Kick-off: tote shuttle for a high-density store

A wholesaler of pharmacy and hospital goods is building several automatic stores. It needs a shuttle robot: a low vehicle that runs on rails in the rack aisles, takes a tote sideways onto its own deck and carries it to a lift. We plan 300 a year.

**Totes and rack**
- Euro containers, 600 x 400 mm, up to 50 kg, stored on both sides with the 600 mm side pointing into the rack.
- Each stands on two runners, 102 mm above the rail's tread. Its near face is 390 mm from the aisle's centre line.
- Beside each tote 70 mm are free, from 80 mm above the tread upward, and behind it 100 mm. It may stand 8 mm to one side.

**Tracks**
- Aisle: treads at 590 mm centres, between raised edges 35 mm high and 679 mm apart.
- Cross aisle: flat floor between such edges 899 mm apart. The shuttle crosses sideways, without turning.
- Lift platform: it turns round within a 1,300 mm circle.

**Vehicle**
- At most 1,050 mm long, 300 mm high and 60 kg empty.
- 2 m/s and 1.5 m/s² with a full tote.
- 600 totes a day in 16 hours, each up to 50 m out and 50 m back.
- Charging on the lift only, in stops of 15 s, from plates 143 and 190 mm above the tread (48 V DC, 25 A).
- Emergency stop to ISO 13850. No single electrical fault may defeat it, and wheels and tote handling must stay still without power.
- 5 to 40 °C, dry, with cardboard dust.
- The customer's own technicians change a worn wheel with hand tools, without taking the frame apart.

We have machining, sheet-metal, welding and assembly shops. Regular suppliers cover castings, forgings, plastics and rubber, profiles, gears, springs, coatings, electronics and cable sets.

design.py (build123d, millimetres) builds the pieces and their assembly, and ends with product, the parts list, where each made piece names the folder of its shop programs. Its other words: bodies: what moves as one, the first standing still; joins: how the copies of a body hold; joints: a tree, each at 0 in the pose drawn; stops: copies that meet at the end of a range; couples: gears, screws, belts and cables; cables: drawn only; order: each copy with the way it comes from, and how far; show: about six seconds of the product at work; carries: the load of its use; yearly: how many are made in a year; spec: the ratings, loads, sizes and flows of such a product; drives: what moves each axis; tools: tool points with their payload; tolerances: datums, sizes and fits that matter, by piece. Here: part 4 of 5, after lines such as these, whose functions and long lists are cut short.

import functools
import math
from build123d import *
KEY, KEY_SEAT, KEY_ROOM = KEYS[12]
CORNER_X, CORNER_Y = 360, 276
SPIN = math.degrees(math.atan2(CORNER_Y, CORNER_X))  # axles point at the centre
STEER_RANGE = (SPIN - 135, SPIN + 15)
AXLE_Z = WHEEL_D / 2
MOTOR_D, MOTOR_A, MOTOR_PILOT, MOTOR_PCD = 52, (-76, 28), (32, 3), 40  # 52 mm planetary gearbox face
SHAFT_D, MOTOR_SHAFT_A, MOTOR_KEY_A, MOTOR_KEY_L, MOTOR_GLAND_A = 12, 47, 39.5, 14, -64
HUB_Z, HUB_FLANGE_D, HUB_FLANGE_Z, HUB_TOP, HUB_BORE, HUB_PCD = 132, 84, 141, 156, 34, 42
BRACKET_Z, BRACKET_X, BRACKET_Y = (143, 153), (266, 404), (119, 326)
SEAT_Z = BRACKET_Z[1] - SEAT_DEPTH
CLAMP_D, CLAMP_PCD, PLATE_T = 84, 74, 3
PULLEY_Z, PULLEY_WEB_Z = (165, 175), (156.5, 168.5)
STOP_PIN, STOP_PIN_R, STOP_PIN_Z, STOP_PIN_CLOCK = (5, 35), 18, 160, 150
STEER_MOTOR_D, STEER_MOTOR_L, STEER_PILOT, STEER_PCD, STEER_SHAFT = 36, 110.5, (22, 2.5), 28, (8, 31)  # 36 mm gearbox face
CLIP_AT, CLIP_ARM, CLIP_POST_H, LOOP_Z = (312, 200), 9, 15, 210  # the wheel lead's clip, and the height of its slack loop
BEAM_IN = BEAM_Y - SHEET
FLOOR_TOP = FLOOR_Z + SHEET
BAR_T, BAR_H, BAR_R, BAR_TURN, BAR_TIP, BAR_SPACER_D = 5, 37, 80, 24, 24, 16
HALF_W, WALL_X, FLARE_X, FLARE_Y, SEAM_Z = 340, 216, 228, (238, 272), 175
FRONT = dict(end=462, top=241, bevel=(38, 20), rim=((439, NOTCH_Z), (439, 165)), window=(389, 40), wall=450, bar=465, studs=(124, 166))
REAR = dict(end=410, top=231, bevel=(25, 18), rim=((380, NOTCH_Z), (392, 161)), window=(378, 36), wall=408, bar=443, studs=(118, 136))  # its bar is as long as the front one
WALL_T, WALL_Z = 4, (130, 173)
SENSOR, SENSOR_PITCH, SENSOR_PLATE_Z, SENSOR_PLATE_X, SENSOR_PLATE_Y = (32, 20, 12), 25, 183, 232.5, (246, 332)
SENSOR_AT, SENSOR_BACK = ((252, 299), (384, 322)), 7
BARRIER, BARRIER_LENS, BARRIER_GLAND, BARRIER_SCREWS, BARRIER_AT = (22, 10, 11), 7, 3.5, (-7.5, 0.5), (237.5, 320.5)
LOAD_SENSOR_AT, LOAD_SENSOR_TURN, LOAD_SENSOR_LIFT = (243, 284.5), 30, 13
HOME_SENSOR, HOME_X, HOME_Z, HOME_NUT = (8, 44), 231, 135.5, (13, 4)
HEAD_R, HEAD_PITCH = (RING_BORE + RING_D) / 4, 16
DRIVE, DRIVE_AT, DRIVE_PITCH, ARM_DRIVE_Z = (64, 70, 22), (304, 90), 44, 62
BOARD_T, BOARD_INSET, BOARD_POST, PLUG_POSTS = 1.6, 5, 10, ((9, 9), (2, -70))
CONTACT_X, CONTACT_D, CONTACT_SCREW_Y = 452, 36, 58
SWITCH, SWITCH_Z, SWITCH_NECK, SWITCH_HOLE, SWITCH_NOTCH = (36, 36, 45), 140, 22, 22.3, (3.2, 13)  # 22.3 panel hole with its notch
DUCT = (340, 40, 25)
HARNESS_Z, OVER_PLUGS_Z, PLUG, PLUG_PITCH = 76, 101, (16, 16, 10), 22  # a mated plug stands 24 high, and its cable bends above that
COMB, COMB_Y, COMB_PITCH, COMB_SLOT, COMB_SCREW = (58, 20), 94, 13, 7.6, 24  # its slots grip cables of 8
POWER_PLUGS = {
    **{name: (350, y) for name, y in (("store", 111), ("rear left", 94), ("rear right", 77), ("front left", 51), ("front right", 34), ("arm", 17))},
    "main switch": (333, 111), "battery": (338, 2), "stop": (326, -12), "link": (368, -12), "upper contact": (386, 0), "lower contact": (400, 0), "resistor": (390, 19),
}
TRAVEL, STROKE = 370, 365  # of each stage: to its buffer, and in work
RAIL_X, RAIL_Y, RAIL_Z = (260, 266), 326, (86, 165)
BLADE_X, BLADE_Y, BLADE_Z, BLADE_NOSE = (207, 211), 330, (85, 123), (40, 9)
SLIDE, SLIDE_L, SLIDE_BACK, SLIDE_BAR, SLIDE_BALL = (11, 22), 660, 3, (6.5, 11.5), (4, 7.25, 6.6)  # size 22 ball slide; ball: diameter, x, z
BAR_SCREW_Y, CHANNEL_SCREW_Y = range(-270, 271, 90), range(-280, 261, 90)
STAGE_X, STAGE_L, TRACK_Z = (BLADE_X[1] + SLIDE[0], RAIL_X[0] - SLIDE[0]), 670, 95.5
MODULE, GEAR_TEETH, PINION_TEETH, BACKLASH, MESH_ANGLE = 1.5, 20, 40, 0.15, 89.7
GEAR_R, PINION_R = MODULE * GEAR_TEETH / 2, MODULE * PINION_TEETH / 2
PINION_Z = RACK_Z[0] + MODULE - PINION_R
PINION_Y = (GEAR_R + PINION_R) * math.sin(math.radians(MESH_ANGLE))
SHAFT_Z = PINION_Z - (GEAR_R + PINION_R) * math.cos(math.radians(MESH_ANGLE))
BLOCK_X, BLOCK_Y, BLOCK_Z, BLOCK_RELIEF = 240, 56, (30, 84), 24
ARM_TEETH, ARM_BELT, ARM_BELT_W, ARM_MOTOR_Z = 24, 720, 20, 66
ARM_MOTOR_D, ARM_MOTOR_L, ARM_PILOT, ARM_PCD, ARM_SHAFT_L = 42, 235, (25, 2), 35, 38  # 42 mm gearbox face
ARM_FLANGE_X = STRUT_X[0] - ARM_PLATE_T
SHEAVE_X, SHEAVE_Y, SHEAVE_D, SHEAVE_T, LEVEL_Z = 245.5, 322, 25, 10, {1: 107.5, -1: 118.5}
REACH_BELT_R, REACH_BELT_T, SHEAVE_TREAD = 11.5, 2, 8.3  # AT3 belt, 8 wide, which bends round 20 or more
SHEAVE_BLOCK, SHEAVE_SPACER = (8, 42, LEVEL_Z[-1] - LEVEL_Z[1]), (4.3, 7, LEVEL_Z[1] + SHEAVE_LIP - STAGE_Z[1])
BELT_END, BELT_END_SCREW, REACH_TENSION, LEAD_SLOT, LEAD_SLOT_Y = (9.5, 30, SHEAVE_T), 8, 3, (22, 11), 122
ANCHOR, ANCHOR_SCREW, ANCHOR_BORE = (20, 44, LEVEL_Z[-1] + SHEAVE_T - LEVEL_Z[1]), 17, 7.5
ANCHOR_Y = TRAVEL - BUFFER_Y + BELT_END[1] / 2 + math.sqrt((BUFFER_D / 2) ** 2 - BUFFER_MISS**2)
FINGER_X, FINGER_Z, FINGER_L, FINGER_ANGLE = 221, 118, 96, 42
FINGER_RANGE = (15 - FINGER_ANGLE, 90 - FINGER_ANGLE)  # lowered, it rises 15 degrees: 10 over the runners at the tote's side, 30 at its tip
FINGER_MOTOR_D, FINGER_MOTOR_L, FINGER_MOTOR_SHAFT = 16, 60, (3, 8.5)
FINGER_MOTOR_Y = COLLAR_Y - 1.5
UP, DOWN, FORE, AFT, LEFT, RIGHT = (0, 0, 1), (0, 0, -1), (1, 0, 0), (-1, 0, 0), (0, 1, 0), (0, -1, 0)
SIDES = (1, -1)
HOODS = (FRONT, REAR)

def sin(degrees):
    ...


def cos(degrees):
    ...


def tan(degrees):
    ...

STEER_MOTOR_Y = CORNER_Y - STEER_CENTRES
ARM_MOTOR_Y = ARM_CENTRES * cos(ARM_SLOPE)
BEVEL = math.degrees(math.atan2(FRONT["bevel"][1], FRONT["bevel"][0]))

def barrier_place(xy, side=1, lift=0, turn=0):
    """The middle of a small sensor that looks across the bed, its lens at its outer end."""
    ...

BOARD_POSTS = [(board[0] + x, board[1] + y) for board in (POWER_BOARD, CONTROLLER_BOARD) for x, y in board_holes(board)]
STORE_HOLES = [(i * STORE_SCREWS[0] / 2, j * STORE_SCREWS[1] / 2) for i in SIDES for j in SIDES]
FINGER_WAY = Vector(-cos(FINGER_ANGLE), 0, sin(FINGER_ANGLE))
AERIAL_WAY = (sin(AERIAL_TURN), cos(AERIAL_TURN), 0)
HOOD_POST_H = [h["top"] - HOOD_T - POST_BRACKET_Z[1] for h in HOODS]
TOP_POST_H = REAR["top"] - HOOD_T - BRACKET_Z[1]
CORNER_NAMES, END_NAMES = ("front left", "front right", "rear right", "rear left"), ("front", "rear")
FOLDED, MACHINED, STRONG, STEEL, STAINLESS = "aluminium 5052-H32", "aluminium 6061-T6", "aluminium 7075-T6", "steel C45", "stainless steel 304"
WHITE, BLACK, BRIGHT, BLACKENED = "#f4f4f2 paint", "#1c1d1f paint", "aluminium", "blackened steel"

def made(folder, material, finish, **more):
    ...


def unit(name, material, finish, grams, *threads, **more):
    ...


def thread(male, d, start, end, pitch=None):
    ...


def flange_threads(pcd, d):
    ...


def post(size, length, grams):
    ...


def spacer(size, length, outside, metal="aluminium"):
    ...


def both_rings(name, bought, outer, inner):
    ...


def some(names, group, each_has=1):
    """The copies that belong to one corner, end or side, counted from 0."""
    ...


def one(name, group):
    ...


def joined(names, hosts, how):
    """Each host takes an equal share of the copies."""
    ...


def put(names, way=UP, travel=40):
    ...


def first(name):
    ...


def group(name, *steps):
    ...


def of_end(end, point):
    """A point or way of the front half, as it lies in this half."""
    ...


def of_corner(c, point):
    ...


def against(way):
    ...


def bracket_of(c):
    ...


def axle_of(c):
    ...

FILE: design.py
def corner_steps(c):
    out, name, rear = axle_of(c), CORNER_NAMES[c], c // 2
    bearing = lambda k: some("Wheel bearing outer ring, Wheel bearing inner ring", 2 * c + k)
    load_sensor = [put(some("Load sensor spacer", 0, 2)), put("Load sensor-1"), put(some("Load sensor screw", 0, 2), UP, 50)] * (c == 3)
    return [
        group(f"{name} rim", first(one("Rim", c)), {"put": some("Tyre", c), "in_place": "poured"}, put(bearing(0), out, 60), put(some("Outer spacer, Inner spacer", c), out, 50), put(bearing(1), out, 40)),
        group(f"{name} wheel hub", first(one("Wheel hub", c)), put(some("Drive pin", c, 3), out)),
        group(f"{name} disc", first(one("Face disc", c)), put(some("Drive bush", c, 3), against(out))),
        group(
            f"{name} wheel", first(one("Spindle", c)), put(some("Wheel motor, Wheel motor shaft", c), against(out), 80), put(some("Wheel motor screw", c, 4), out),
            {"put": some("Wheel key", c), "path": [[0, 0, KEY], [round(30 * v, 2) for v in out]]}, put(f"@{name} wheel hub", out), put(some("Wheel hub screw", c), UP, 50),
            put(f"@{name} rim", out, 70), put(some("Circlip", c), out), put(f"@{name} disc", out),
            put(some("Disc screw", c, 6), against(out), 130), put(some("Carrier", c), against(out), 80), put(some("Spindle screw", c, 6), against(out), 80),
            put(some("Hub dowel", c, 2)), put(some("Steering hub", c)), put(some("Hub screw", c, 2)),
        ),
        group(f"{name} pulley", first(one("Steering pulley", c)), put(some("Stop pin", c), of_corner(c, (cos(SPIN + STOP_PIN_CLOCK), sin(SPIN + STOP_PIN_CLOCK), 0))), put(some("Encoder ring", c))),
        group(
            f"{name} steering motor", first(one("Motor plate", c)), put(some("Steering motor, Steering motor shaft", c), DOWN), put(some("Steering motor screw", c, 4)),
            put(some("Steering key", c), of_corner(c, RIGHT)), put(some("Motor pulley", c)), put(some("Motor pulley screw", c), of_corner(c, RIGHT)),
        ),
        group(f"{name} bridge", first(one("Motor bridge", c)), put(some("Bridge bearing outer ring, Bridge bearing inner ring", c))),
        group(
            f"{name} corner", first(bracket_of(c)), put(some("Steering bearing outer ring, Steering bearing inner ring", c)), put(some("Clamp ring", c)),
            put(some("Clamp ring screw", c, 6)), put(some("Steering bumper", c, 2)), put(f"@{name} wheel", DOWN), put(f"@{name} pulley"), put(some("Pulley screw", c, 6)),
            put(some("Hub grommet", c)), put(f"@{name} steering motor", UP, 150),
            {"put": some("Steering belt", c), "in_place": "wound"},  # endless: it is laid over both pulleys
            put(f"@{name} bridge"), put(some("Motor plate washer", c, 2)), put(some("Motor plate screw", c, 2), UP, 50),
            put(some("Clip post", c), UP, 50), put(some("Cable clip", c)), put(some("Clip screw", c)),
        ),
        group(f"{name} post bracket", first(one("Post bracket", c)), put(some("Post bracket nut", c), DOWN)),
        group(
            f"{name} sensors", first(one(("Front", "Rear")[rear] + " sensor plate", c % 2)), put(some("Sensor", c, 3)), put(some("Sensor screw", c, 6)),
            put(one(("Barrier sender", "Barrier receiver")[rear], c % 2)), put(some("Barrier screw", c, 2)), *load_sensor,
            put(some("Encoder head", c), DOWN), put(some("Encoder screw", c, 2)),
        ),
        group(f"{name} sheave", first(one("Sheave", c)), put(some("Sheave bearing outer ring, Sheave bearing inner ring", c), DOWN)),
        group(f"{name} anchor", first(one("Arm anchor", c)), put(some("Inner belt end", c), of_corner(c, FORE)), put(some("Inner end screw", c, 2), of_corner(c, AFT))),
        group(f"{name} pinion", first(one("Pinion", c)), put(some("Pinion bush", c), of_corner(c, AFT))),
        group(
            f"{name} finger motor", first(one("Finger shaft", c)), put(some("Finger motor, Finger motor shaft", c), of_corner(c, RIGHT)),
            put(some("Collar screw", c), of_end(rear, -FINGER_WAY)),
        ),
        group(
            f"{name} finger", first(one("Finger holder", c)), put(one("Finger bush", 2 * c), of_corner(c, LEFT)), put(one("Finger bush", 2 * c + 1), of_corner(c, RIGHT), 60),
            put(f"@{name} finger motor", of_corner(c, RIGHT), 90), put(some("Finger motor screw", c)), put(some("Finger", c), of_corner(c, LEFT)),
            put(some("Finger screw", c), of_corner(c, LEFT)), put(some("Finger set screw", c), of_end(rear, -FINGER_WAY)),
        ),
    ]


def side_steps(k):
    """The left beam, k = 0, or the right one, with all that it carries."""
    out, inward, name, its = of_end(k, LEFT), of_end(k, RIGHT), ("left", "right")[k], ((0, 3), (2, 1))[k]
    drives = [*its, 4] if k else its
    steps = [
        first(one("Beam", k)), put(some("Beam nut", k, 6), DOWN), put([one("Ear nut", c) for c in its], out),
        put([one("Servo drive", c) for c in drives], inward), put([n for c in drives for n in some("Drive screw", c, 2)], out),
        put(some("Outrigger", k, 2), out), put(some("Outrigger screw", k, 4), inward),
        put(some("Side member", k), DOWN), put(some("Member screw", k, 4), DOWN), put(some("Guide roller", k, 2), DOWN), put(some("Guide roller nut", k, 2)),
    ]
    if k:
        steps += [put("Beam grommet-1", out, 170), put("@arm motor", out, 170), put("Strut screw-1", DOWN)]
    else:
        steps += [put("Wiring duct-1", inward), put(some("Duct screw", 0, 2), inward), put(some("Duct nut", 0, 2), out)]
    for c in its:
        steps += [put(f"@{CORNER_NAMES[c]} corner", UP, 170), put(some("Corner screw", c, 3))]
    return group(f"{name} side", *steps)


def slide_steps(k, n):
    """The rail's slide, n = 0, or the arm's; its bar is run out one way and then the other to reach the channel's screws."""
    out, screws = of_end(k + n == 1, FORE), some("Channel screw", 2 * k + n, len(CHANNEL_SCREW_Y))
    bar = lambda s: {one("Slide bar", 2 * k + n): of_end(k + n == 1, (0, s * TRAVEL, 0))}
    return [put(some("Slide channel, Slide bar", 2 * k + n), out), *[{**put(reached, out), "aside": bar(s)} for s, reached in zip(SIDES, (screws[:4], screws[4:]))]]


def telescope_groups(k):
    out, inward, name, pair = of_end(k, FORE), of_end(k, AFT), END_NAMES[k], (2 * k, 2 * k + 1)
    both = lambda screw: [one(screw, k), one(screw, k + 2)]
    combs = [] if k else [put(some("Cable comb", 0, 2), DOWN), put(some("Comb screw", 0, 4), DOWN)]
    return [
        group(
            f"{name} arm", first(one("Arm", k)), *[put(f"@{CORNER_NAMES[c]} anchor", out) for c in pair], put(some("Arm anchor screw", k, 4), inward),
            *[put(f"@{CORNER_NAMES[c]} finger") for c in pair], put(some("Holder screw", k, 4), inward),
        ),
        group(
            f"{name} telescope", first(one("Middle stage", k)), put(some("Rack", k), DOWN), put(some("Rack screw", k, 5)), *slide_steps(k, 0), *slide_steps(k, 1),
            put(one("Sheave block", k)), put(some("Sheave spacer, Buffer spacer", k, 2)), *[put(f"@{CORNER_NAMES[c]} sheave") for c in pair],
            put(some("End buffer", k, 2)), put(both("Low screw") + both("High screw")),
            put(one("Fixed rail", k), out), put(some("Rail slide screw", k, len(BAR_SCREW_Y)), out),
            put(f"@{name} arm", inward, 70), put(some("Arm slide screw", k, len(BAR_SCREW_Y)), inward),
            put(some("Outer belt end", k, 2), UP, 80), put(some("Outer end washer", k, 4), out), put(some("Outer end screw", k, 4), out),
            put(one("Home sensor", k), out, 50), put(one("Home sensor nut", k), out), *combs,
        ),
    ]


def end_groups(k):
    out, inward, name = of_end(k, FORE), of_end(k, AFT), END_NAMES[k]
    Name, pair = name.capitalize(), (2 * k, 2 * k + 1)
    if k:
        inside = [
            put(some("Roller member nut", 0, 4), UP, 10), put("Roller member-1", DOWN), put(some("Roller member screw", 0, 4), DOWN),
            put(["Guide roller-6", "Guide roller-7"], DOWN), put(["Guide roller nut-6", "Guide roller nut-7"]),
        ]
    else:
        inside = [
            put("Guide roller-5", DOWN), put("Guide roller nut-5", UP, 10),
            put(some("Bevel nut", 0, 2), (-sin(BEVEL), 0, -cos(BEVEL))), *[put(some("Charging contact, Contact roller", c), inward, 50) for c in (0, 1)], put(some("Contact screw", 0, 4), out),
            put(["Radio-1", "Braking resistor-1"], inward), put(some("Module screw", 0, 4), inward),
            put(some("Board post", 0, len(BOARD_POSTS))), put(["Power board-1", "Controller board-1"]), put(some("Board screw", 0, len(BOARD_POSTS))),
            put("Battery-1", UP, 120), put("@battery strap", UP, 120), put(some("Strap screw", 0, 2), UP, 120),
        ]
    return [
        bar_group(f"{name} end bar", one("End bar", k), 2 + k, lambda way: of_end(k, (way[1], -way[0], 0)), put(some(f"{Name} bar stud", 0, 2), out, 60), put(some(f"{Name} bar spacer", 0, 2), inward, 60)),
        bar_group(("left", "right")[k] + " side bar", one("Side bar", k), k, lambda way: of_end(k, way)),
        group(f"{name} panel", first(f"{Name} panel-1"), put(some(f"{Name} panel stud", 0, 4), out), *[put(some("Panel spacer", 0, 4), inward)] * (1 - k)),
        group(
            f"{name} drawer", first(f"{Name} frame-1"), put(some("Floor nut", k, 4), UP, 10), *inside,
            put(f"@{name} end bar", out, 70), put(some("Bar nut", k, 2), inward), put(f"@{name} panel", out), put(some("Panel nut", k, 4), inward),
        ),
        *telescope_groups(k),
        group(
            f"{name} gear block", first(one("Gear block", k)), put(some("Shaft bearing outer ring, Shaft bearing inner ring", k), inward),
            *[put(f"@{CORNER_NAMES[c]} pinion", inward) for c in pair], put(some("Pinion screw", k, 2), inward),
        ),
    ]


def bar_group(name, bar, k, turned, *more):
    steps = []
    for n, s in enumerate(SIDES):
        way = turned((s * sin(BAR_TURN), cos(BAR_TURN), 0))
        steps += [put(one("Bar pad", 2 * k + n), against(way)), put(some("Pad screw", 2 * k + n, 2), way)]
    return group(name, first(bar), *steps, *more)


def pane_steps(k):
    return [put(one("Side pane", c), of_corner(c, RIGHT)) for c in (2 * k, 2 * k + 1)] + [put(some("End pane", k, 2), of_end(k, AFT))]


def closing_steps(k):
    inward, pair = of_end(k, AFT), (2 * k, 2 * k + 1)
    return [
        *[put(f"@{CORNER_NAMES[c]} post bracket") for c in pair], put(some("Post bracket screw", k, 4), inward, 50), put(some(("Front", "Rear")[k] + " hood post", 0, 2)),
        {"put": some("Wall standoff", k, 8), "path": [of_end(k, (-70, 0, 0)), [0, 0, 130]]}, put(one("Inner wall", k), UP, 130),
        {"put": some("Wall screw", k, 8), "path": [of_end(k, (-40, 0, 0)), [0, 0, 130]]},
        put(some("Sensor post", k, 6)), *[put(f"@{CORNER_NAMES[c]} sensors") for c in pair], put(some("Sensor plate screw", k, 6)),
    ]


ORDER = [
    group("battery strap", first("Battery strap-1"), put("Battery pad-1", DOWN, 90)),
    *[step for c in range(4) for step in corner_steps(c)], *end_groups(0), *end_groups(1),
    group(
        "arm motor", first("Arm motor plate-1"), put(["Arm motor-1", "Arm motor shaft-1"], FORE, 60), put(some("Arm motor screw", 0, 4), AFT), put("Motor strut-1", AFT, 60),
        put(some("Tension washer", 0, 2), FORE, 260), put(some("Tension screw", 0, 2), FORE, 260), put("Key-4"), put("Arm pulley-2", AFT), put("Arm pulley screw-2"),
    ),
    group("shaft stay", first("Shaft stay-1"), put(some("Shaft bearing outer ring, Shaft bearing inner ring", 2), AFT)),
    side_steps(0), side_steps(1),
    group(
        "cross shaft", first("Cross shaft-1"), put("Key-3"), put("Arm pulley-1", AFT, 150), put("Arm pulley screw-1"), put("@shaft stay", FORE, 360), put(some("Key", 0, 2)),
        put("Drive gear-1", FORE), put("Drive gear-2", AFT), put("@front gear block", FORE), put("@rear gear block", AFT), put(some("Gear screw", 0, 2)),
    ),
    group("bed", first("Bed-1"), put(some("Bed stud", 0, 6))),
    group(
        "front hood", first("Front hood-1"), *pane_steps(0), put(["Stop button-1", "Stop button head-1"], UP, 70), put("Stop button nut-1", DOWN),
        put(["Start button-1", "Start button cap-1"], UP, 70), put("Start button nut-1", DOWN), put("Grommet-1"), put("Aerial post-1"), put("Aerial post screw-1", DOWN), put("Aerial-1", AERIAL_WAY, 160),
        put("Aerial screw-1", (-AERIAL_WAY[1], AERIAL_WAY[0], 0)),
    ),
    group("rear hood", first("Rear hood-1"), *pane_steps(1), put("Status display-1", DOWN)),
    first("@left side"), put("@front telescope", UP, 180), put("@rear telescope", UP, 180), put("@right side", RIGHT, 260), put(some("Rail screw", 0, 4), AFT), put(some("Rail screw", 1, 4), FORE),
    put("@cross shaft", DOWN, 100),
    {"put": ["Arm belt-1"], "in_place": "wound"},  # endless: it hangs on the shaft as that rises, and its loop is pushed through the beam
    *[{"put": some(name, k, 2), "path": [of_end(k, (-50, 0, 0)), [0, 0, -60]]} for name in ("Block dowel", "Block screw") for k in (0, 1)],
    put("Stay screw-1", LEFT), put("Stay screw-2", LEFT),
    put("@front drawer", FORE, 200), put("@rear drawer", AFT, 200), put(some("Floor screw", 0, 8), DOWN),
    *[{"put": some("Ear screw", c), "path": [of_corner(c, (0, -85, 0)), [0, 0, 130]]} for c in range(4)],
    put("Capacitor pack-1", UP, 170), put(some("Pack screw", 0, 4), DOWN),
    {"put": ["Main switch-1"], "path": [[15, 0, 0], [0, 0, 130]]}, put("Main switch nut-1", AFT), put("Main switch knob-1", AFT),
    *closing_steps(0), *closing_steps(1), put("Tall hood post-1"), put("@bed", UP, 150), put(some("Bed nut", 0, 6), DOWN, 90),
    put("Belt guard-1", RIGHT, 170), put(some("Guard screw", 0, 2), DOWN),
    put("@left side bar", LEFT), put(some("Side bar screw", 0, 2), LEFT), put("@right side bar", RIGHT), put(some("Side bar screw", 1, 2), RIGHT),
    put("@front hood", UP, 130), put("@rear hood", UP, 130), put(some("Hood screw", 0, 5)), put(some("Bevel screw", 0, 2), (sin(BEVEL), 0, cos(BEVEL))),
]

LEAD = "fixed lead and keyed plug"
WHEEL_MOTOR = f"brushless planetary gear motor 52 mm, 36 V, 100 W, 10:1, 300 rpm, 2.8 N m (7 peak), with spring brake, encoder and torsion-rated {LEAD}"
STEERING_MOTOR = f"servo gear motor 36 mm, 100:1 planetary, 24 V, 60 rpm, 3 N m (4.5 peak), with keyed shaft 8 f7, encoder, {LEAD}"
ARM_GEARMOTOR = f"brushless planetary gear motor 42 mm, 36 V, 150 W, 25:1, 160 rpm, 8 N m (15 peak), 700 N radial, with 0.4 N m spring brake, multiturn absolute encoder, {LEAD}"
FINGER_MOTOR = f"planetary gear motor 16 mm, 24 V, 4 W, 100:1, 60 rpm, 0.5 N m (0.8 peak), with its own CAN driver, absolute encoder on its output, {LEAD}"
STOP_BUTTON = "short-body emergency stop switch for a 16 mm hole, 30 mm head, twist release, 2 NC, 3 A"
START_BUTTON = "raised push button 16 mm, momentary, 3 A"
MAIN_SWITCH = "rotary DC isolator switch for a 22.3 mm hole, 2 poles, 60 V 40 A, lockable, with shrouded terminals"
CONTACT = "sprung roller charging contact 60 V 40 A in an insulating holder with brass inserts"
ENCODER = "absolute magnetic ring encoder 68 x 54, 5 V, with read head"
BALL_SLIDE = f"preloaded steel ball slide, size 22 x 11, {SLIDE_L} long, hardened raceways, stroke 390 either way, 1.5 kN, 15 N m of roll"
REACH_BELT = unit(
    f"end block of a made-up power belt AT3 x 8, 837 long, 330 N, whose four insulated cords carry 24 V 2 A and CAN, with {LEAD}", "steel", "zinc steel", 30,
    *[thread(False, 4, (0, s * BELT_END_SCREW, 0), (BELT_END[0], s * BELT_END_SCREW, 0)) for s in SIDES],
)
STANDARD = {
    "ISO4762 M3x14": "Barrier screw", "ISO4762 M3x16": "Sensor screw", "ISO4762 M3x25": "Comb screw", "ISO4762 M3x30": "Load sensor screw",
    "ISO4762 M4x10": "Post bracket screw, Drive screw, Contact screw", "ISO4762 M4x12": "Strut screw, Arm motor screw", "ISO4762 M4x16": "Outer end screw",
    "ISO4762 M4x20": "Spindle screw, Pulley screw, Motor plate screw, Inner end screw", "ISO4762 M4x25": "Stay screw", "ISO4762 M4x45": "Disc screw",
    "ISO4762 M5x10": "Floor screw, Ear screw, Roller member screw", "ISO4762 M5x12": "Aerial post screw, Member screw, Pack screw, Tension screw",
    "ISO4762 M5x16": "Outrigger screw, Hub screw, Corner screw, Rail screw", "ISO4762 M5x25": "Block screw",
    "ISO7380 M3x6": "Encoder screw, Board screw, Module screw, Strap screw", "ISO7380 M3x8": "Steering motor screw, Sensor plate screw",
    "ISO7380 M4x6": "Guard screw", "ISO7380 M4x8": "Clip screw", "ISO7380 M4x10": "Duct screw", "ISO7380 M4x16": "Low screw", "ISO7380 M4x30": "High screw",
    "ISO10642 M3x10": "Clamp ring screw, Holder screw", "ISO10642 M3x12": "Arm anchor screw, Pad screw", "ISO10642 M4x10": "Wall screw, Channel screw, Arm slide screw",
    "ISO10642 M4x12": "Rack screw, Rail slide screw", "ISO10642 M4x16": "Side bar screw, Wheel motor screw",
    "ISO4026 M3x3": "Finger motor screw", "ISO4026 M3x5": "Collar screw", "ISO4026 M3x6": "Finger set screw",
    "ISO4026 M4x4": "Gear screw, Aerial screw, Wheel hub screw, Motor pulley screw", "ISO4026 M4x6": "Arm pulley screw",
    "ISO4032 M4": "Panel nut, Bed nut, Duct nut", "ISO7040 M5": "Bar nut", "ISO7040 M6": "Guide roller nut",
    "ISO7089 M4": "Outer end washer", "ISO7089 M5": "Tension washer",
    "CLINCH M5": "Bevel nut, Post bracket nut, Beam nut, Floor nut, Ear nut, Roller member nut",
    "STUD M4x10": "Rear panel stud", "STUD M4x20": "Front panel stud", "STUD M5x30": "Front bar stud", "STUD M5x50": "Rear bar stud",
    "ISO2338 5x10": "Drive pin", "ISO2338 6x14": "Hub dowel",
    "BEARING 6001": "Shaft bearing outer ring, Shaft bearing inner ring", "BEARING 624": "Sheave bearing outer ring, Sheave bearing inner ring",
    "BEARING 688": "Bridge bearing outer ring, Bridge bearing inner ring",
}
ON_SHOW = {
    **dict.fromkeys(("Wall screw", "Pad screw", "Side bar screw", "Holder screw", "Arm anchor screw"), "stainless steel"),
    "Front panel stud": WHITE, "Rear panel stud": WHITE, "Front bar stud": "stainless steel", "Rear bar stud": "stainless steel",
}
PIECES = {
    "Front hood": made("front_hood", "ABS", "#f4f4f2 plastic"),
    "Rear hood": made("rear_hood", "ABS", "#f4f4f2 plastic"),
    "Side pane": made("side_pane", "acrylic", "#17181a plastic"),
    "End pane": made("end_pane", "acrylic", "#17181a plastic"),
    "Aerial post": made("aerial_post", MACHINED, WHITE),
    "Front panel": made("front_panel", FOLDED, WHITE),
    "Rear panel": made("rear_panel", FOLDED, WHITE),
    "Inner wall": made("inner_wall", FOLDED, WHITE),
    "Bed": made("bed", STAINLESS, "stainless steel"),
    "Side bar": made("side_bar", STRONG, BRIGHT),
    "End bar": made("end_bar", MACHINED, BRIGHT),  # 60 HRB: soft enough to clinch its studs
    "Bar pad": made("bar_pad", "acetal (POM)", "#8a8d90 plastic"),
    "Beam": made("beam", FOLDED, BLACK),
    "Front frame": made("front_frame", FOLDED, BLACK),
    "Rear frame": made("rear_frame", FOLDED, BLACK),
    "Outrigger": made("outrigger", MACHINED, BRIGHT),
    "Side member": made("side_member", FOLDED, BLACK),
    "Roller member": made("roller_member", FOLDED, BLACK),
    "Motor strut": made("motor_strut", MACHINED, BRIGHT),
    "Arm motor plate": made("arm_motor_plate", MACHINED, BRIGHT),
    "Shaft stay": made("shaft_stay", MACHINED, BRIGHT),
    "Belt guard": made("belt_guard", FOLDED, BRIGHT),
    "Cable comb": made("cable_comb", "acetal (POM)", "#8a8d90 plastic"),
    "Post bracket": made("post_bracket", FOLDED, BRIGHT),
    "Front sensor plate": made("front_sensor_plate", FOLDED, BRIGHT),
    "Rear sensor plate": made("rear_sensor_plate", FOLDED, BRIGHT),
    "Battery strap": made("battery_strap", FOLDED, BRIGHT),
    "Power board": made("power_board", "FR4", "green"),
    "Controller board": made("controller_board", "FR4", "green"),
    "Tyre": made("tyre", "TPU", "#38393b rubber"),
    "Rim": made("rim", MACHINED, BRIGHT),
    "Outer spacer": made("outer_spacer", MACHINED, BRIGHT),
    "Inner spacer": made("inner_spacer", MACHINED, BRIGHT),
    "Face disc": made("face_disc", MACHINED, BRIGHT),
    "Wheel hub": made("wheel_hub", STEEL, BLACKENED),
    "Spindle": made("spindle", MACHINED, BRIGHT),
    "Carrier": made("carrier", MACHINED, BRIGHT),
    "Steering hub": made("steering_hub", MACHINED, BRIGHT),
    "Steering pulley": made("steering_pulley", MACHINED, BRIGHT),
    "Left corner bracket": made("left_corner_bracket", MACHINED, "black anodised aluminium"),
    "Right corner bracket": made("right_corner_bracket", MACHINED, "black anodised aluminium"),
    "Clamp ring": made("clamp_ring", FOLDED, BRIGHT),
    "Motor plate": made("motor_plate", FOLDED, BRIGHT),
    "Motor bridge": made("motor_bridge", MACHINED, BRIGHT),
    "Fixed rail": made("fixed_rail", MACHINED, "black anodised aluminium"),
    "Middle stage": made("middle_stage", MACHINED, "black anodised aluminium"),
    "Rack": made("rack", STEEL, BLACKENED),
    "Pinion": made("pinion", STEEL, BLACKENED),
    "Drive gear": made("drive_gear", STEEL, BLACKENED),
    "Cross shaft": made("cross_shaft", STEEL, "ground steel"),
    "Gear block": made("gear_block", MACHINED, BRIGHT),
    "Arm": made("arm", "structural steel S355", BLACKENED),
    "Sheave": made("sheave", MACHINED, BRIGHT),
    "Sheave block": made("sheave_block", MACHINED, BRIGHT),
    "Arm anchor": made("arm_anchor", MACHINED, BRIGHT),
    "Finger holder": made("finger_holder", MACHINED, "black anodised aluminium"),
    "Finger shaft": made("finger_shaft", STEEL, BLACKENED),
    "Finger": made("finger", STRONG, "#55585c anodised aluminium"),
    **{name: {"bought": size, **({"finish": ON_SHOW[name]} if name in ON_SHOW else {})} for size, names in STANDARD.items() for name in names.split(", ")},
    **{name: unit(f"cover screw M5 x 12, flat head {head} mm, 3 mm hex socket", "steel", BLACK, 4, thread(True, 5, 0, -12)) for name, head in (("Hood screw", 18), ("Bevel screw", 14))},
    "Front hood post": post(5, HOOD_POST_H[0], 18),
    "Rear hood post": post(5, HOOD_POST_H[1], 14),
    "Tall hood post": post(5, TOP_POST_H, 31),
    "Wall standoff": post(4, RAIL_X[0] - WALL_X - WALL_T, 13),
    "Sensor post": post(3, SENSOR_PLATE_Z - BRACKET_Z[1], 6),
    "Board post": post(3, BOARD_POST, 2),
    "Clip post": post(4, CLIP_POST_H, 5),
    "Panel spacer": spacer(4, 10, 8),
    "Load sensor spacer": spacer(3, LOAD_SENSOR_LIFT, 6),
    "Front bar spacer": spacer(5, FRONT["bar"] - FRONT["wall"], BAR_SPACER_D),
    "Rear bar spacer": spacer(5, REAR["bar"] - REAR["wall"], BAR_SPACER_D),
    **dict.fromkeys(("Sheave spacer", "Buffer spacer"), spacer(4, SHEAVE_SPACER[2], SHEAVE_SPACER[1], "steel")),
    "Bed stud": unit("flush-head self-clinching stud M4 x 10 for stainless sheet to 92 HRB, type FH4, hole 4.0", "hardened stainless steel", "stainless steel", 1, thread(True, 4, 2, 10)),
    "Motor plate washer": unit("large washer ISO 7093, 4.3 x 12 x 1", "steel", "zinc steel", 0.8),
    "Stop pin": unit("hardened dowel pin 5 m6 x 35, steel, ISO 8734", "hardened steel", "ground steel", 5),
    "Block dowel": unit("hardened pull dowel 6 m6 x 16 with M4 extraction thread, steel, ISO 8735", "hardened steel", "ground steel", 3),
    "Stop button": unit(STOP_BUTTON, "PA6", "black plastic", 12, thread(True, 16, 0, -15, 1)),
    "Stop button head": unit(STOP_BUTTON, "PA6", "#c0181e plastic", 8),
    "Stop button nut": unit(STOP_BUTTON, "PA6", "black plastic", 1, thread(False, 16, 0, 4, 1)),
    "Start button": unit(START_BUTTON, "PA6", "black plastic", 12, thread(True, 16, 0, -15, 1)),
    "Start button cap": unit(START_BUTTON, "PA6", "#8a8d90 plastic", 3),
    "Start button nut": unit(START_BUTTON, "PA6", "black plastic", 1, thread(False, 16, 0, 4, 1)),
    "Main switch": unit(MAIN_SWITCH, "PA6", "black plastic", 90, thread(True, SWITCH_NECK, -5, 6, 1)),
    "Main switch nut": unit(MAIN_SWITCH, "PA6", "black plastic", 2, thread(False, SWITCH_NECK, 0, 4, 1)),
    "Main switch knob": unit(MAIN_SWITCH, "PA6", "black plastic", 8),
    "Aerial": unit("2.4 GHz rod aerial with coaxial lead", "TPE", "black plastic", 35),
    "Grommet": unit("thick-walled cable grommet, bore 3, groove 12 x 3, flanges 15", "rubber", "black rubber", 1, flexible=True),
    "Beam grommet": unit("slit cable grommet, bore 6, groove 20 x 3, flanges 23", "rubber", "black rubber", 3, flexible=True),
    "Hub grommet": unit("slit strain-relief grommet 34 x 7, for a cable of 6", "TPE", "black rubber", 6, flexible=True),
    "Cable clip": unit("P-clip for a cable of 6, 10 wide, hole 4.3", "PA6", "black plastic", 1),
    "Status display": unit("status display module 24 V 1 W, CAN", "glass", "#a9abad plastic", 90),
    "Guide roller": unit("sealed steel guide roller 40 x 11 on M6 stud, 4 mm hex socket", "bearing steel", "steel", 110, thread(True, 6, 0, 12)),
    **both_rings("Wheel bearing", "sealed thin section bearing 60 x 78 x 10, radial, 11.4 kN", 61, 43),
    **both_rings("Steering bearing", "sealed thin section bearing 50 x 66 x 8, four-point, 5 kN", 37, 25),
    "Circlip": unit("shaft circlip DIN 471 60 x 2, groove 57 x 2.15", "spring steel", BLACKENED, 13, flexible=True),
    "Wheel motor": unit(WHEEL_MOTOR, "steel", BLACK, 1100, *flange_threads(MOTOR_PCD, 4)),
    "Wheel motor shaft": unit(WHEEL_MOTOR, "steel", "steel", 20),
    "Wheel key": unit("parallel key DIN6885 A 4 x 4 x 14", "steel", "steel", 2),
    "Drive bush": unit("elastic bush 5.1 x 10 x 6 for a coupling's pin of 5", "polyurethane 95 Shore A", "#d8a020 plastic", 0.5),
    "Steering key": unit("parallel key DIN6885 A 2 x 2 x 18", "steel", "steel", 0.5),
    "Key": unit("parallel key DIN6885 A 4 x 4 x 16", "steel", "steel", 2),
    "Steering motor": unit(STEERING_MOTOR, "steel", "zinc steel", 409, *flange_threads(STEER_PCD, 3)),
    "Steering motor shaft": unit(STEERING_MOTOR, "steel", "steel", 14),
    "Motor pulley": unit("timing pulley HTD 5M, 16 teeth, for 9 mm belt, bore 8 with keyway", "steel", "zinc steel", 55, thread(False, 4, (10, 0, 3.5), (5, 0, 3.5))),
    "Steering belt": unit("timing belt HTD 400-5M-9", "rubber", "black rubber", 14, flexible=True),
    "Steering bumper": unit("steel stopper pin 12 x 10 with polyurethane sleeve, on M4 x 8 stud, 3 mm hex socket", "steel", "black rubber", 6, thread(True, 4, 0, -8)),
    "Encoder ring": unit(ENCODER, "steel", "#3a3a3c paint", 25),
    "Encoder head": unit(ENCODER + " (head, with brass inserts)", "PA6", "black plastic", 4, *[thread(False, 3, (0, k * HEAD_PITCH / 2, 0), (0, k * HEAD_PITCH / 2, -4)) for k in SIDES]),
    "Slide channel": unit(BALL_SLIDE, "hardened steel", "blackened steel", 520),
    "Slide bar": unit(BALL_SLIDE, "hardened steel", "blackened steel", 350, *[thread(False, 4, (SLIDE[0], y, 0), (SLIDE[0] - SLIDE_BAR[0], y, 0)) for y in BAR_SCREW_Y]),
    "Pinion bush": unit("wrapped composite bush 8 x 10 x 8", "steel with PTFE", "steel", 1.5),
    "Pinion screw": unit("shoulder screw 8 x 10, M6, 4 mm hex socket", "steel", BLACKENED, 11, thread(True, 6, 0, -11)),
    "Arm motor": unit(ARM_GEARMOTOR, "steel", "stainless steel", 1520, *flange_threads(ARM_PCD, 4)),
    "Arm motor shaft": unit(ARM_GEARMOTOR, "steel", "steel", 36),
    "Arm pulley": unit("timing pulley HTD 5M, 24 teeth, for 20 mm belt, bore 12 with keyway", "aluminium", "aluminium", 70, thread(False, 4, (13.5, 0, 4), (7.8, 0, 4))),
    "Arm belt": unit("timing belt HTD 720-5M-20", "rubber", "black rubber", 56, flexible=True),
    "End buffer": unit("polyurethane buffer ring 18 x 5 on a steel sleeve, bore 4.2", "polyurethane 95 Shore A", "#d8a020 plastic", 2),
    "Inner belt end": REACH_BELT,
    "Outer belt end": REACH_BELT,
    "Finger bush": unit("flanged composite bush 8 x 10 x 8, flange 15 x 1", "steel with PTFE", "steel", 2),
    "Finger motor": unit(FINGER_MOTOR, "steel", BLACK, 55),
    "Finger motor shaft": unit(FINGER_MOTOR, "steel", "steel", 0.7),
    "Finger screw": unit("button head screw M4 x 8 with captive washer 12 x 1, 2.5 mm hex socket", "stainless steel", "stainless steel", 2, thread(True, 4, 0, -7)),
    "Sensor": unit(f"optical distance sensor 32 x 20 x 12, 24 V 0.5 W, with {LEAD}", "ABS", "black plastic", 15),
    **{f"Barrier {half}": unit(f"{half} of a through-beam light barrier 22 x 10 x 11, 1 m, 24 V 0.3 W, with {LEAD}", "ABS", "black plastic", 8) for half in ("sender", "receiver")},
    "Load sensor": unit(f"optical distance sensor 22 x 10 x 11, time of flight, 0.5 m, 24 V 0.5 W, with {LEAD}", "ABS", "black plastic", 8),
    "Home sensor": unit(f"inductive proximity sensor M8 x 1 x 44, side-sensing, 4 mm, 24 V, with {LEAD}", "stainless steel", "stainless steel", 15, thread(True, HOME_SENSOR[0], 10, HOME_SENSOR[1])),
    "Home sensor nut": unit("thin nut M8 x 1, 13 across flats, 4 high", "stainless steel", "stainless steel", 3, thread(False, HOME_SENSOR[0], 0, HOME_NUT[1])),
    "Servo drive": unit("two-axis servo drive 20-60 V, 2 x 10 A peak, CAN, two-channel safe torque off, with a brake output and a fused 24 V CAN port on a supply pin of their own, a second such port on the logic supply, and sensor inputs", "aluminium", "#2a4a7a paint", 160, *[thread(False, 4, (k * DRIVE_PITCH / 2, 0, 0), (k * DRIVE_PITCH / 2, 0, 9)) for k in SIDES]),
    "Charging contact": unit(CONTACT, "PA6", "black plastic", 80, *[thread(False, 4, (0, s * CONTACT_SCREW_Y, 0), (-9, s * CONTACT_SCREW_Y, 0)) for s in SIDES]),
    "Contact roller": unit(CONTACT, "copper", "nickel", 110),
    "Radio": unit("industrial radio modem 2.4 GHz, 24 V 2 W", "aluminium", "#808488 paint", 110),
    "Braking resistor": unit("aluminium-housed braking resistor 6.8 ohm 100 W, with thermal cut-out 120 C", "aluminium", "#c8a850 paint", 150),
    "Capacitor pack": unit("supercapacitor module 33 F, 54 V at most, 18 cells of 3.0 V, with balancing, thermistor and 40 A fuse", "aluminium", "#1f3f8f plastic", 2400, *[thread(False, 5, (x, y, 0), (x, y, 11)) for x, y in STORE_HOLES]),
    "Battery": unit("backup battery for the logic, LiFePO4, 24 V 5 A, 38 Wh, with its own charger, changeover, protection board and thermistor", "ABS", "#303234 plastic", 400),
    "Battery pad": unit("self-adhesive EPDM foam strip 18 x 3, 60 long", "foam", "black rubber", 0.5),
    "Wiring duct": unit("wiring duct 40 x 25, 340 long", "PVC", "#8a8d90 plastic", 70),
}

BODIES = {"frame": ["Beam-1"], "cross shaft": ["Cross shaft-1", *some("Key", 0, 3), "Arm pulley-1", "Arm pulley screw-1", *some("Drive gear, Gear screw", 0, 2), *some("Shaft bearing inner ring", 0, 3)],
          "arm motor shaft": ["Arm motor shaft-1", "Key-4", "Arm pulley-2", "Arm pulley screw-2"]}
JOINTS = [
    {"name": "cross shaft", "type": "hinge", "on": "frame", "moves": "cross shaft", "at": [0, 0, SHAFT_Z], "axis": FORE},
    {"name": "arm motor", "type": "hinge", "on": "frame", "moves": "arm motor shaft", "at": [-ARM_FLANGE_X, -ARM_MOTOR_Y, ARM_MOTOR_Z], "axis": FORE},
]
TURN_PER_MM = -math.degrees(1 / PINION_R)
# The arm motor turns belt, cross shaft, pinions and racks in this order; the couples count back from the front stage
COUPLES = [
    {"follows": "front left pinion", "drive": "reach", "ratio": TURN_PER_MM, "between": ["Pinion-1", "Rack-1"]},
    {"follows": "cross shaft", "drive": "front left pinion", "ratio": -PINION_TEETH / GEAR_TEETH, "between": ["Drive gear-1", "Pinion-1"]},
    *[{"follows": f"{CORNER_NAMES[c]} pinion", "drive": "cross shaft", "ratio": -GEAR_TEETH / PINION_TEETH, "between": [one("Pinion", c), one("Drive gear", c // 2)]} for c in (1, 2, 3)],
    {"follows": "rear stage", "drive": "rear left pinion", "ratio": 1 / TURN_PER_MM, "between": ["Rack-2", "Pinion-4"]},
    {"follows": "arm motor", "drive": "cross shaft", "between": ["Arm pulley-2", "Arm pulley-1"], "belt": "Arm belt-1"},
]
# 8 N m on a 15 mm pitch radius push the stages with 480 N after losses, the fingers with half of that at twice the speed.
# The drive's current limit holds the peak to 10 N m, which belts and sheaves are sized for; the brake holds as much, 330 N at the fingers
DRIVEN = [{"joint": "reach", "by": ["Arm motor-1", "Arm motor shaft-1"], "rated": 480, "peak": 600, "speed": 250, "brake": True}]
STOPS = []
for k, (name, slide) in enumerate(zip(END_NAMES, ("reach", "rear stage"))):
    BODIES[f"{name} stage"] = [
        *some("Middle stage, Rack", k), *some("Rack screw", k, 5), *some("Slide channel, Sheave bearing inner ring, End buffer, Sheave spacer, Buffer spacer", k, 2),
        *some("Channel screw", k, 2 * len(CHANNEL_SCREW_Y)), *some("Sheave block, Low screw, High screw", k), *some("Low screw, High screw", k + 2),
    ]
    BODIES[f"{name} arm"] = [
        one("Arm", k), one("Slide bar", 2 * k + 1), *some("Arm slide screw", k, len(BAR_SCREW_Y)), *some("Arm anchor, Inner belt end, Finger holder, Finger motor, Finger motor screw", k, 2),
        *some("Arm anchor screw, Inner end screw, Holder screw, Finger bush", k, 4),
    ]
    JOINTS += [
        {"name": slide, "type": "slide", "on": "frame", "moves": f"{name} stage", "at": of_end(k, (STAGE_X[1] + SLIDE_BALL[1], 0, TRACK_Z)), "axis": LEFT, "range": [-TRAVEL, TRAVEL]},
        {"name": f"{name} arm", "type": "slide", "on": f"{name} stage", "moves": f"{name} arm", "at": of_end(k, (STAGE_X[0] - SLIDE_BALL[1], 0, TRACK_Z)), "axis": LEFT, "range": [-TRAVEL, TRAVEL]},
    ]
    COUPLES.append({"follows": f"{name} arm", "drive": slide, "ratio": 1, "cable": True})
    for c in (2 * k, 2 * k + 1):
        way = of_corner(c, LEFT)[1]
        STOPS += [
            {"joint": slide, "at": -way * TRAVEL, "between": [one("End buffer", c), one("Outer belt end", c)]},
            {"joint": f"{name} arm", "at": way * TRAVEL, "between": [one("Inner belt end", c), one("End buffer", c)]},
        ]
for c, name in enumerate(CORNER_NAMES):
    end = END_NAMES[c // 2]
    BODIES[f"{name} carrier"] = [
        *some("Steering hub, Carrier, Spindle, Wheel motor, Inner spacer, Circlip, Steering bearing inner ring, Steering pulley, Stop pin, Encoder ring, Hub grommet", c),
        *some("Wheel bearing inner ring, Hub dowel, Hub screw", c, 2), *some("Wheel motor screw", c, 4), *some("Spindle screw, Pulley screw", c, 6),
    ]
    BODIES[f"{name} wheel"] = [
        *some("Rim, Tyre, Face disc, Outer spacer, Wheel motor shaft, Wheel key, Wheel hub, Wheel hub screw", c), *some("Wheel bearing outer ring", c, 2),
        *some("Drive pin, Drive bush", c, 3), *some("Disc screw", c, 6),
    ]
    BODIES[f"{name} motor pulley"] = some("Steering motor shaft, Steering key, Motor pulley, Motor pulley screw, Bridge bearing inner ring", c)
    BODIES[f"{name} pinion"] = some("Pinion, Pinion bush", c)
    BODIES[f"{name} sheave"] = some("Sheave, Sheave bearing outer ring", c)
    BODIES[f"{name} finger"] = some("Finger, Finger shaft, Finger motor shaft, Collar screw, Finger set screw, Finger screw", c)
    hinge = lambda joint, on, moves, point, axis, **more: {"name": f"{name} {joint}", "type": "hinge", "on": on, "moves": f"{name} {moves}", "at": of_corner(c, point), "axis": axis, **more}
    JOINTS += [
        hinge("steering", "frame", "carrier", (CORNER_X, CORNER_Y, SEAT_Z), [0, 0, -SIDES[c % 2]], range=STEER_RANGE),
        hinge("wheel", f"{name} carrier", "wheel", (CORNER_X, CORNER_Y, AXLE_Z), axle_of(c)),
        hinge("steering motor", "frame", "motor pulley", (CORNER_X, STEER_MOTOR_Y, BRACKET_Z[1]), UP),
        hinge("pinion", "frame", "pinion", (BLOCK_X, PINION_Y, PINION_Z), FORE),
        hinge("sheave", f"{end} stage", "sheave", (SHEAVE_X, SHEAVE_Y, LEVEL_Z[SIDES[c % 2]]), UP),
        hinge("finger", f"{end} arm", "finger", (FINGER_X, BLADE_Y, FINGER_Z), of_end(c // 2, LEFT), range=FINGER_RANGE),
    ]
    COUPLES.append({"follows": f"{name} steering motor", "drive": f"{name} steering", "between": some("Motor pulley, Steering pulley", c), "belt": one("Steering belt", c)})
    DRIVEN += [
        {"joint": f"{name} steering", "by": some("Steering motor, Steering motor shaft", c), "rated": 8, "peak": 12, "speed": 100},
        {"joint": f"{name} wheel", "by": some("Wheel motor, Wheel motor shaft", c), "rated": 2.8, "peak": 7, "speed": 1800, "brake": True},
        {"joint": f"{name} finger", "by": some("Finger motor, Finger motor shaft", c), "rated": 0.5, "peak": 0.8, "speed": 300},
    ]

every = lambda name, count: some(name, 0, count)
FRAMES, HOOD_COPIES = ["Front frame-1", "Rear frame-1"], ["Front hood-1", "Rear hood-1"]

JOINS = [
    *joined(every("Side pane", 4), HOOD_COPIES, "glue"), *joined(every("End pane", 4), HOOD_COPIES, "glue"), ["Status display-1", "Rear hood-1", "glue"],
    *joined(every("Encoder ring", 4), every("Steering pulley", 4), "glue"), *joined(every("Tyre", 4), every("Rim", 4), "overmould"),
    *joined(every("Bridge bearing inner ring", 4), every("Steering motor shaft", 4), "glue"),  # medium-strength retaining compound, which a puller parts for a new belt
    ["Grommet-1", "Front hood-1", "snap"], ["Beam grommet-1", "Beam-2", "snap"], ["Battery pad-1", "Battery strap-1", "glue"], *joined(every("Circlip", 4), every("Spindle", 4), "snap"),
    *[join for name, count, hosts in (
        ("Bevel nut", 2, FRAMES[:1]), ("Post bracket nut", 4, every("Post bracket", 4)), ("Beam nut", 12, every("Beam", 2)), ("Floor nut", 8, FRAMES), ("Ear nut", 4, ["Beam-1", "Beam-2", "Beam-2", "Beam-1"]),
        ("Front panel stud", 4, ["Front panel-1"]), ("Rear panel stud", 4, ["Rear panel-1"]), ("Bed stud", 6, ["Bed-1"]),
        ("Front bar stud", 2, ["End bar-1"]), ("Rear bar stud", 2, ["End bar-2"]), ("Hub dowel", 8, every("Carrier", 4)), ("Block dowel", 4, every("Gear block", 2)),
        ("Stop pin", 4, every("Steering pulley", 4)), ("Wheel bearing outer ring", 8, every("Rim", 4)), ("Shaft bearing outer ring", 3, [*every("Gear block", 2), "Shaft stay-1"]),
        ("Shaft bearing inner ring", 3, ["Cross shaft-1"]), ("Sheave bearing outer ring", 4, every("Sheave", 4)), ("Pinion bush", 4, every("Pinion", 4)), ("Finger bush", 8, every("Finger holder", 4)),
        ("Roller member nut", 4, FRAMES[1:]), ("Drive pin", 12, every("Wheel hub", 4)), ("Drive bush", 12, every("Face disc", 4)), ("Hub grommet", 4, every("Steering pulley", 4)),
        ("Bridge bearing outer ring", 4, every("Motor bridge", 4)),
    ) for join in joined(every(name, count), hosts, "press")],
]


def cable(d, finish, *runs, radius=None):
    """runs: a body and the corners of the way on it; each corner is rounded, by its fourth number if it has one."""
    bodies = [body for body, points in runs for _ in points]
    radii = [p[3] if len(tuple(p)) > 3 else radius or 3.05 * d for _, points in runs for p in points]
    points = [Vector(*tuple(p)[:3]) for _, points in runs for p in points]
    ways = [(b - a).normalized() for a, b in zip(points, points[1:])]
    through = [(bodies[0], points[0], ways[0])]
    for body, corner, r, before, after in zip(bodies[1:], points[1:], radii[1:], ways, ways[1:]):
        back = r * tan(before.get_angle(after) / 2)
        through += [(body, corner - before * back, before), (body, corner + after * back, after)]
    through.append((bodies[-1], points[-1], ways[-1]))
    apart = [through[0], *[b for a, b in zip(through, through[1:]) if (a[1] - b[1]).length > 0.6]]
    return {"d": d, "finish": finish, "through": [[body, [round(v, 2) for v in p], [round(v, 3) for v in way]] for body, p, way in apart]}


def lead(d, *points, finish="black rubber"):
    return cable(d, finish, ("frame", points))


def from_board(plug, z=OVER_PLUGS_Z):
    """A cable rises from its plug on a board to the height z."""
    return [(*plug, FLOOR_TOP + BOARD_POST + BOARD_T), (*plug, z)]


# A corner drive's sockets: a row on its top, and two rows of three on its face
TOP_SOCKET_Y, TOP_SOCKET_Z = BEAM_IN - DRIVE[2] / 2, DRIVE_AT[1] + DRIVE[1] / 2 + 5
FACE_Y, FACE_X, UPPER_Z = BEAM_IN - DRIVE[2] - PLUG[2], [DRIVE_AT[0] + k * PLUG_PITCH for k in (-1, 0, 1)], HARNESS_Z + PLUG_PITCH


def corner_cables(c):
    name, end, s = CORNER_NAMES[c], END_NAMES[c // 2], SIDES[c % 2]
    here = lambda *points: [of_corner(c, p) for p in points]
    on_axle = lambda *points: here(*[(CORNER_X + a * cos(SPIN), CORNER_Y + a * sin(SPIN), z) for a, z in points])
    # the wheel's lead lies in the carrier's pocket, is gripped by the hub's grommet, and twists in a slack loop of 280 before its clip
    clip_z, down_y = BRACKET_Z[1] + CLIP_POST_H + 4, TOP_SOCKET_Y - 3
    loop = [(x, y, LOOP_Z) for x, y in ((CORNER_X, CORNER_Y), (335, 312), (280, 312), (264, 262), (CLIP_AT[0], 232))]
    wheel = cable(
        6, "orange rubber", (f"{name} carrier", on_axle((MOTOR_GLAND_A, AXLE_Z + 27), (MOTOR_GLAND_A, 116), (-26, 116), (0, HUB_TOP), (0, PULLEY_WEB_Z[1]))),
        ("frame", here(*loop, (CLIP_AT[0], 232, clip_z), (CLIP_AT[0], down_y, clip_z), (CLIP_AT[0], down_y, TOP_SOCKET_Z))),
    )
    motor_z = BRACKET_Z[1] - STEER_MOTOR_L + 7
    steering = lead(4, *here((CORNER_X - STEER_MOTOR_D / 2 - 1, STEER_MOTOR_Y, motor_z), (FACE_X[1], FACE_Y + 4, motor_z), (FACE_X[1], FACE_Y + 4, HARNESS_Z - PLUG[1] / 2)))
    level = SENSOR_PLATE_Z + PLATE_T + SENSOR[2] / 2
    down = lambda x, y=TOP_SOCKET_Y - 5, z=clip_z: [(x, 205, z), (x, y, z), (x, y, TOP_SOCKET_Z)]
    over_plate = lambda *points: [(x, y, level) for x, y in (*points, (points[-1][0], 238))] + down(points[-1][0])
    (near_x, near_y), (far_x, far_y), gland, barrier_x = *SENSOR_AT, SENSOR[1] / 2 + 1, BARRIER_AT[0] - BARRIER_GLAND
    signals = [
        over_plate((barrier_x, BARRIER_AT[1] - BARRIER[0] / 2), (barrier_x, 262), (279, 262)),
        over_plate((near_x, near_y - gland), (near_x, 272), (283, 272)),
        over_plate((far_x, far_y - gland), (far_x, 301), (287, 301)),
        over_plate((HOODS[c // 2]["end"] - SENSOR_BACK - SENSOR[1] - 1, CORNER_Y), (372, CORNER_Y), (372, 252), (291, 252)),
        [(CORNER_X - HEAD_R - 7, CORNER_Y, SENSOR_PLATE_Z - 2.5), (291, CORNER_Y, SENSOR_PLATE_Z - 5), *down(291, TOP_SOCKET_Y + 2, clip_z - 9)],
    ]
    if s > 0:
        signals.append([(HOME_X + HOME_SENSOR[1], ANCHOR_Y, HOME_Z), (FACE_X[2], ANCHOR_Y, HOME_Z), (FACE_X[2], 125, HOME_Z), (FACE_X[2], 125, UPPER_Z), (FACE_X[2], FACE_Y, UPPER_Z)])
    if c == 3:
        sensor_at = barrier_place(LOAD_SENSOR_AT, 1, LOAD_SENSOR_LIFT, LOAD_SENSOR_TURN)
        signals.append([*[tuple((sensor_at * Pos(-BARRIER[0] / 2 - run, 0, 0)).position) for run in (0, 27)], (303, 222, level), *down(303)])
    # the belt round this corner's sheave ends on the far side, and there feeds the finger from the drive
    z, face, back = LEVEL_Z[s] + SHEAVE_T / 2, BELT_END[1] / 2 - ANCHOR_Y, -BELT_END[1] / 2 - ANCHOR_Y - 2
    inner, outer, crown = SHEAVE_X - REACH_BELT_R, SHEAVE_X + REACH_BELT_R, SHEAVE_Y + REACH_BELT_R
    belt = cable(
        REACH_BELT_T, "#e8e6dc rubber", (f"{end} arm", here((inner, face, z))), (f"{end} stage", here((inner, crown, z), (outer, crown, z))),
        ("frame", here((outer, face, z))), radius=REACH_BELT_R,
    )
    arm_x, rail_x, motor_end = BLADE_X[1] + ANCHOR[0] + BELT_END[0] / 2, RAIL_X[0] - BELT_END[0] / 2, FINGER_MOTOR_L - FINGER_MOTOR_Y
    arm_lead = cable(3, "black rubber", (f"{end} arm", here((arm_x, back, z), (arm_x, back - 15, z), (FINGER_X, motor_end + 25, FINGER_Z), (FINGER_X, motor_end, FINGER_Z))))
    rail_lead = lead(3, *here((rail_x, back, z), (rail_x, -LEAD_SLOT_Y, z), (FACE_X[1], -LEAD_SLOT_Y, z), (FACE_X[1], 14 - FACE_Y, UPPER_Z), (FACE_X[1], -FACE_Y, UPPER_Z)))
    return [wheel, steering, *[lead(3, *here(*way), finish="grey rubber") for way in signals], belt, arm_lead, rail_lead]


def trunk(plug, slot, y, z, *beyond):
    """From the power board through a slot of the left comb, and along the duct at y and z."""
    x0, y0 = POWER_PLUGS[plug]
    slot_y, duct_end = COMB_Y + slot * COMB_PITCH, DUCT[0] / 2 + 5
    return lead(8, *from_board((x0, y0)), (312, y0, OVER_PLUGS_Z), (278, slot_y, HARNESS_Z), (245, slot_y, HARNESS_Z), (duct_end, y, z), (-duct_end, y, z), *beyond)
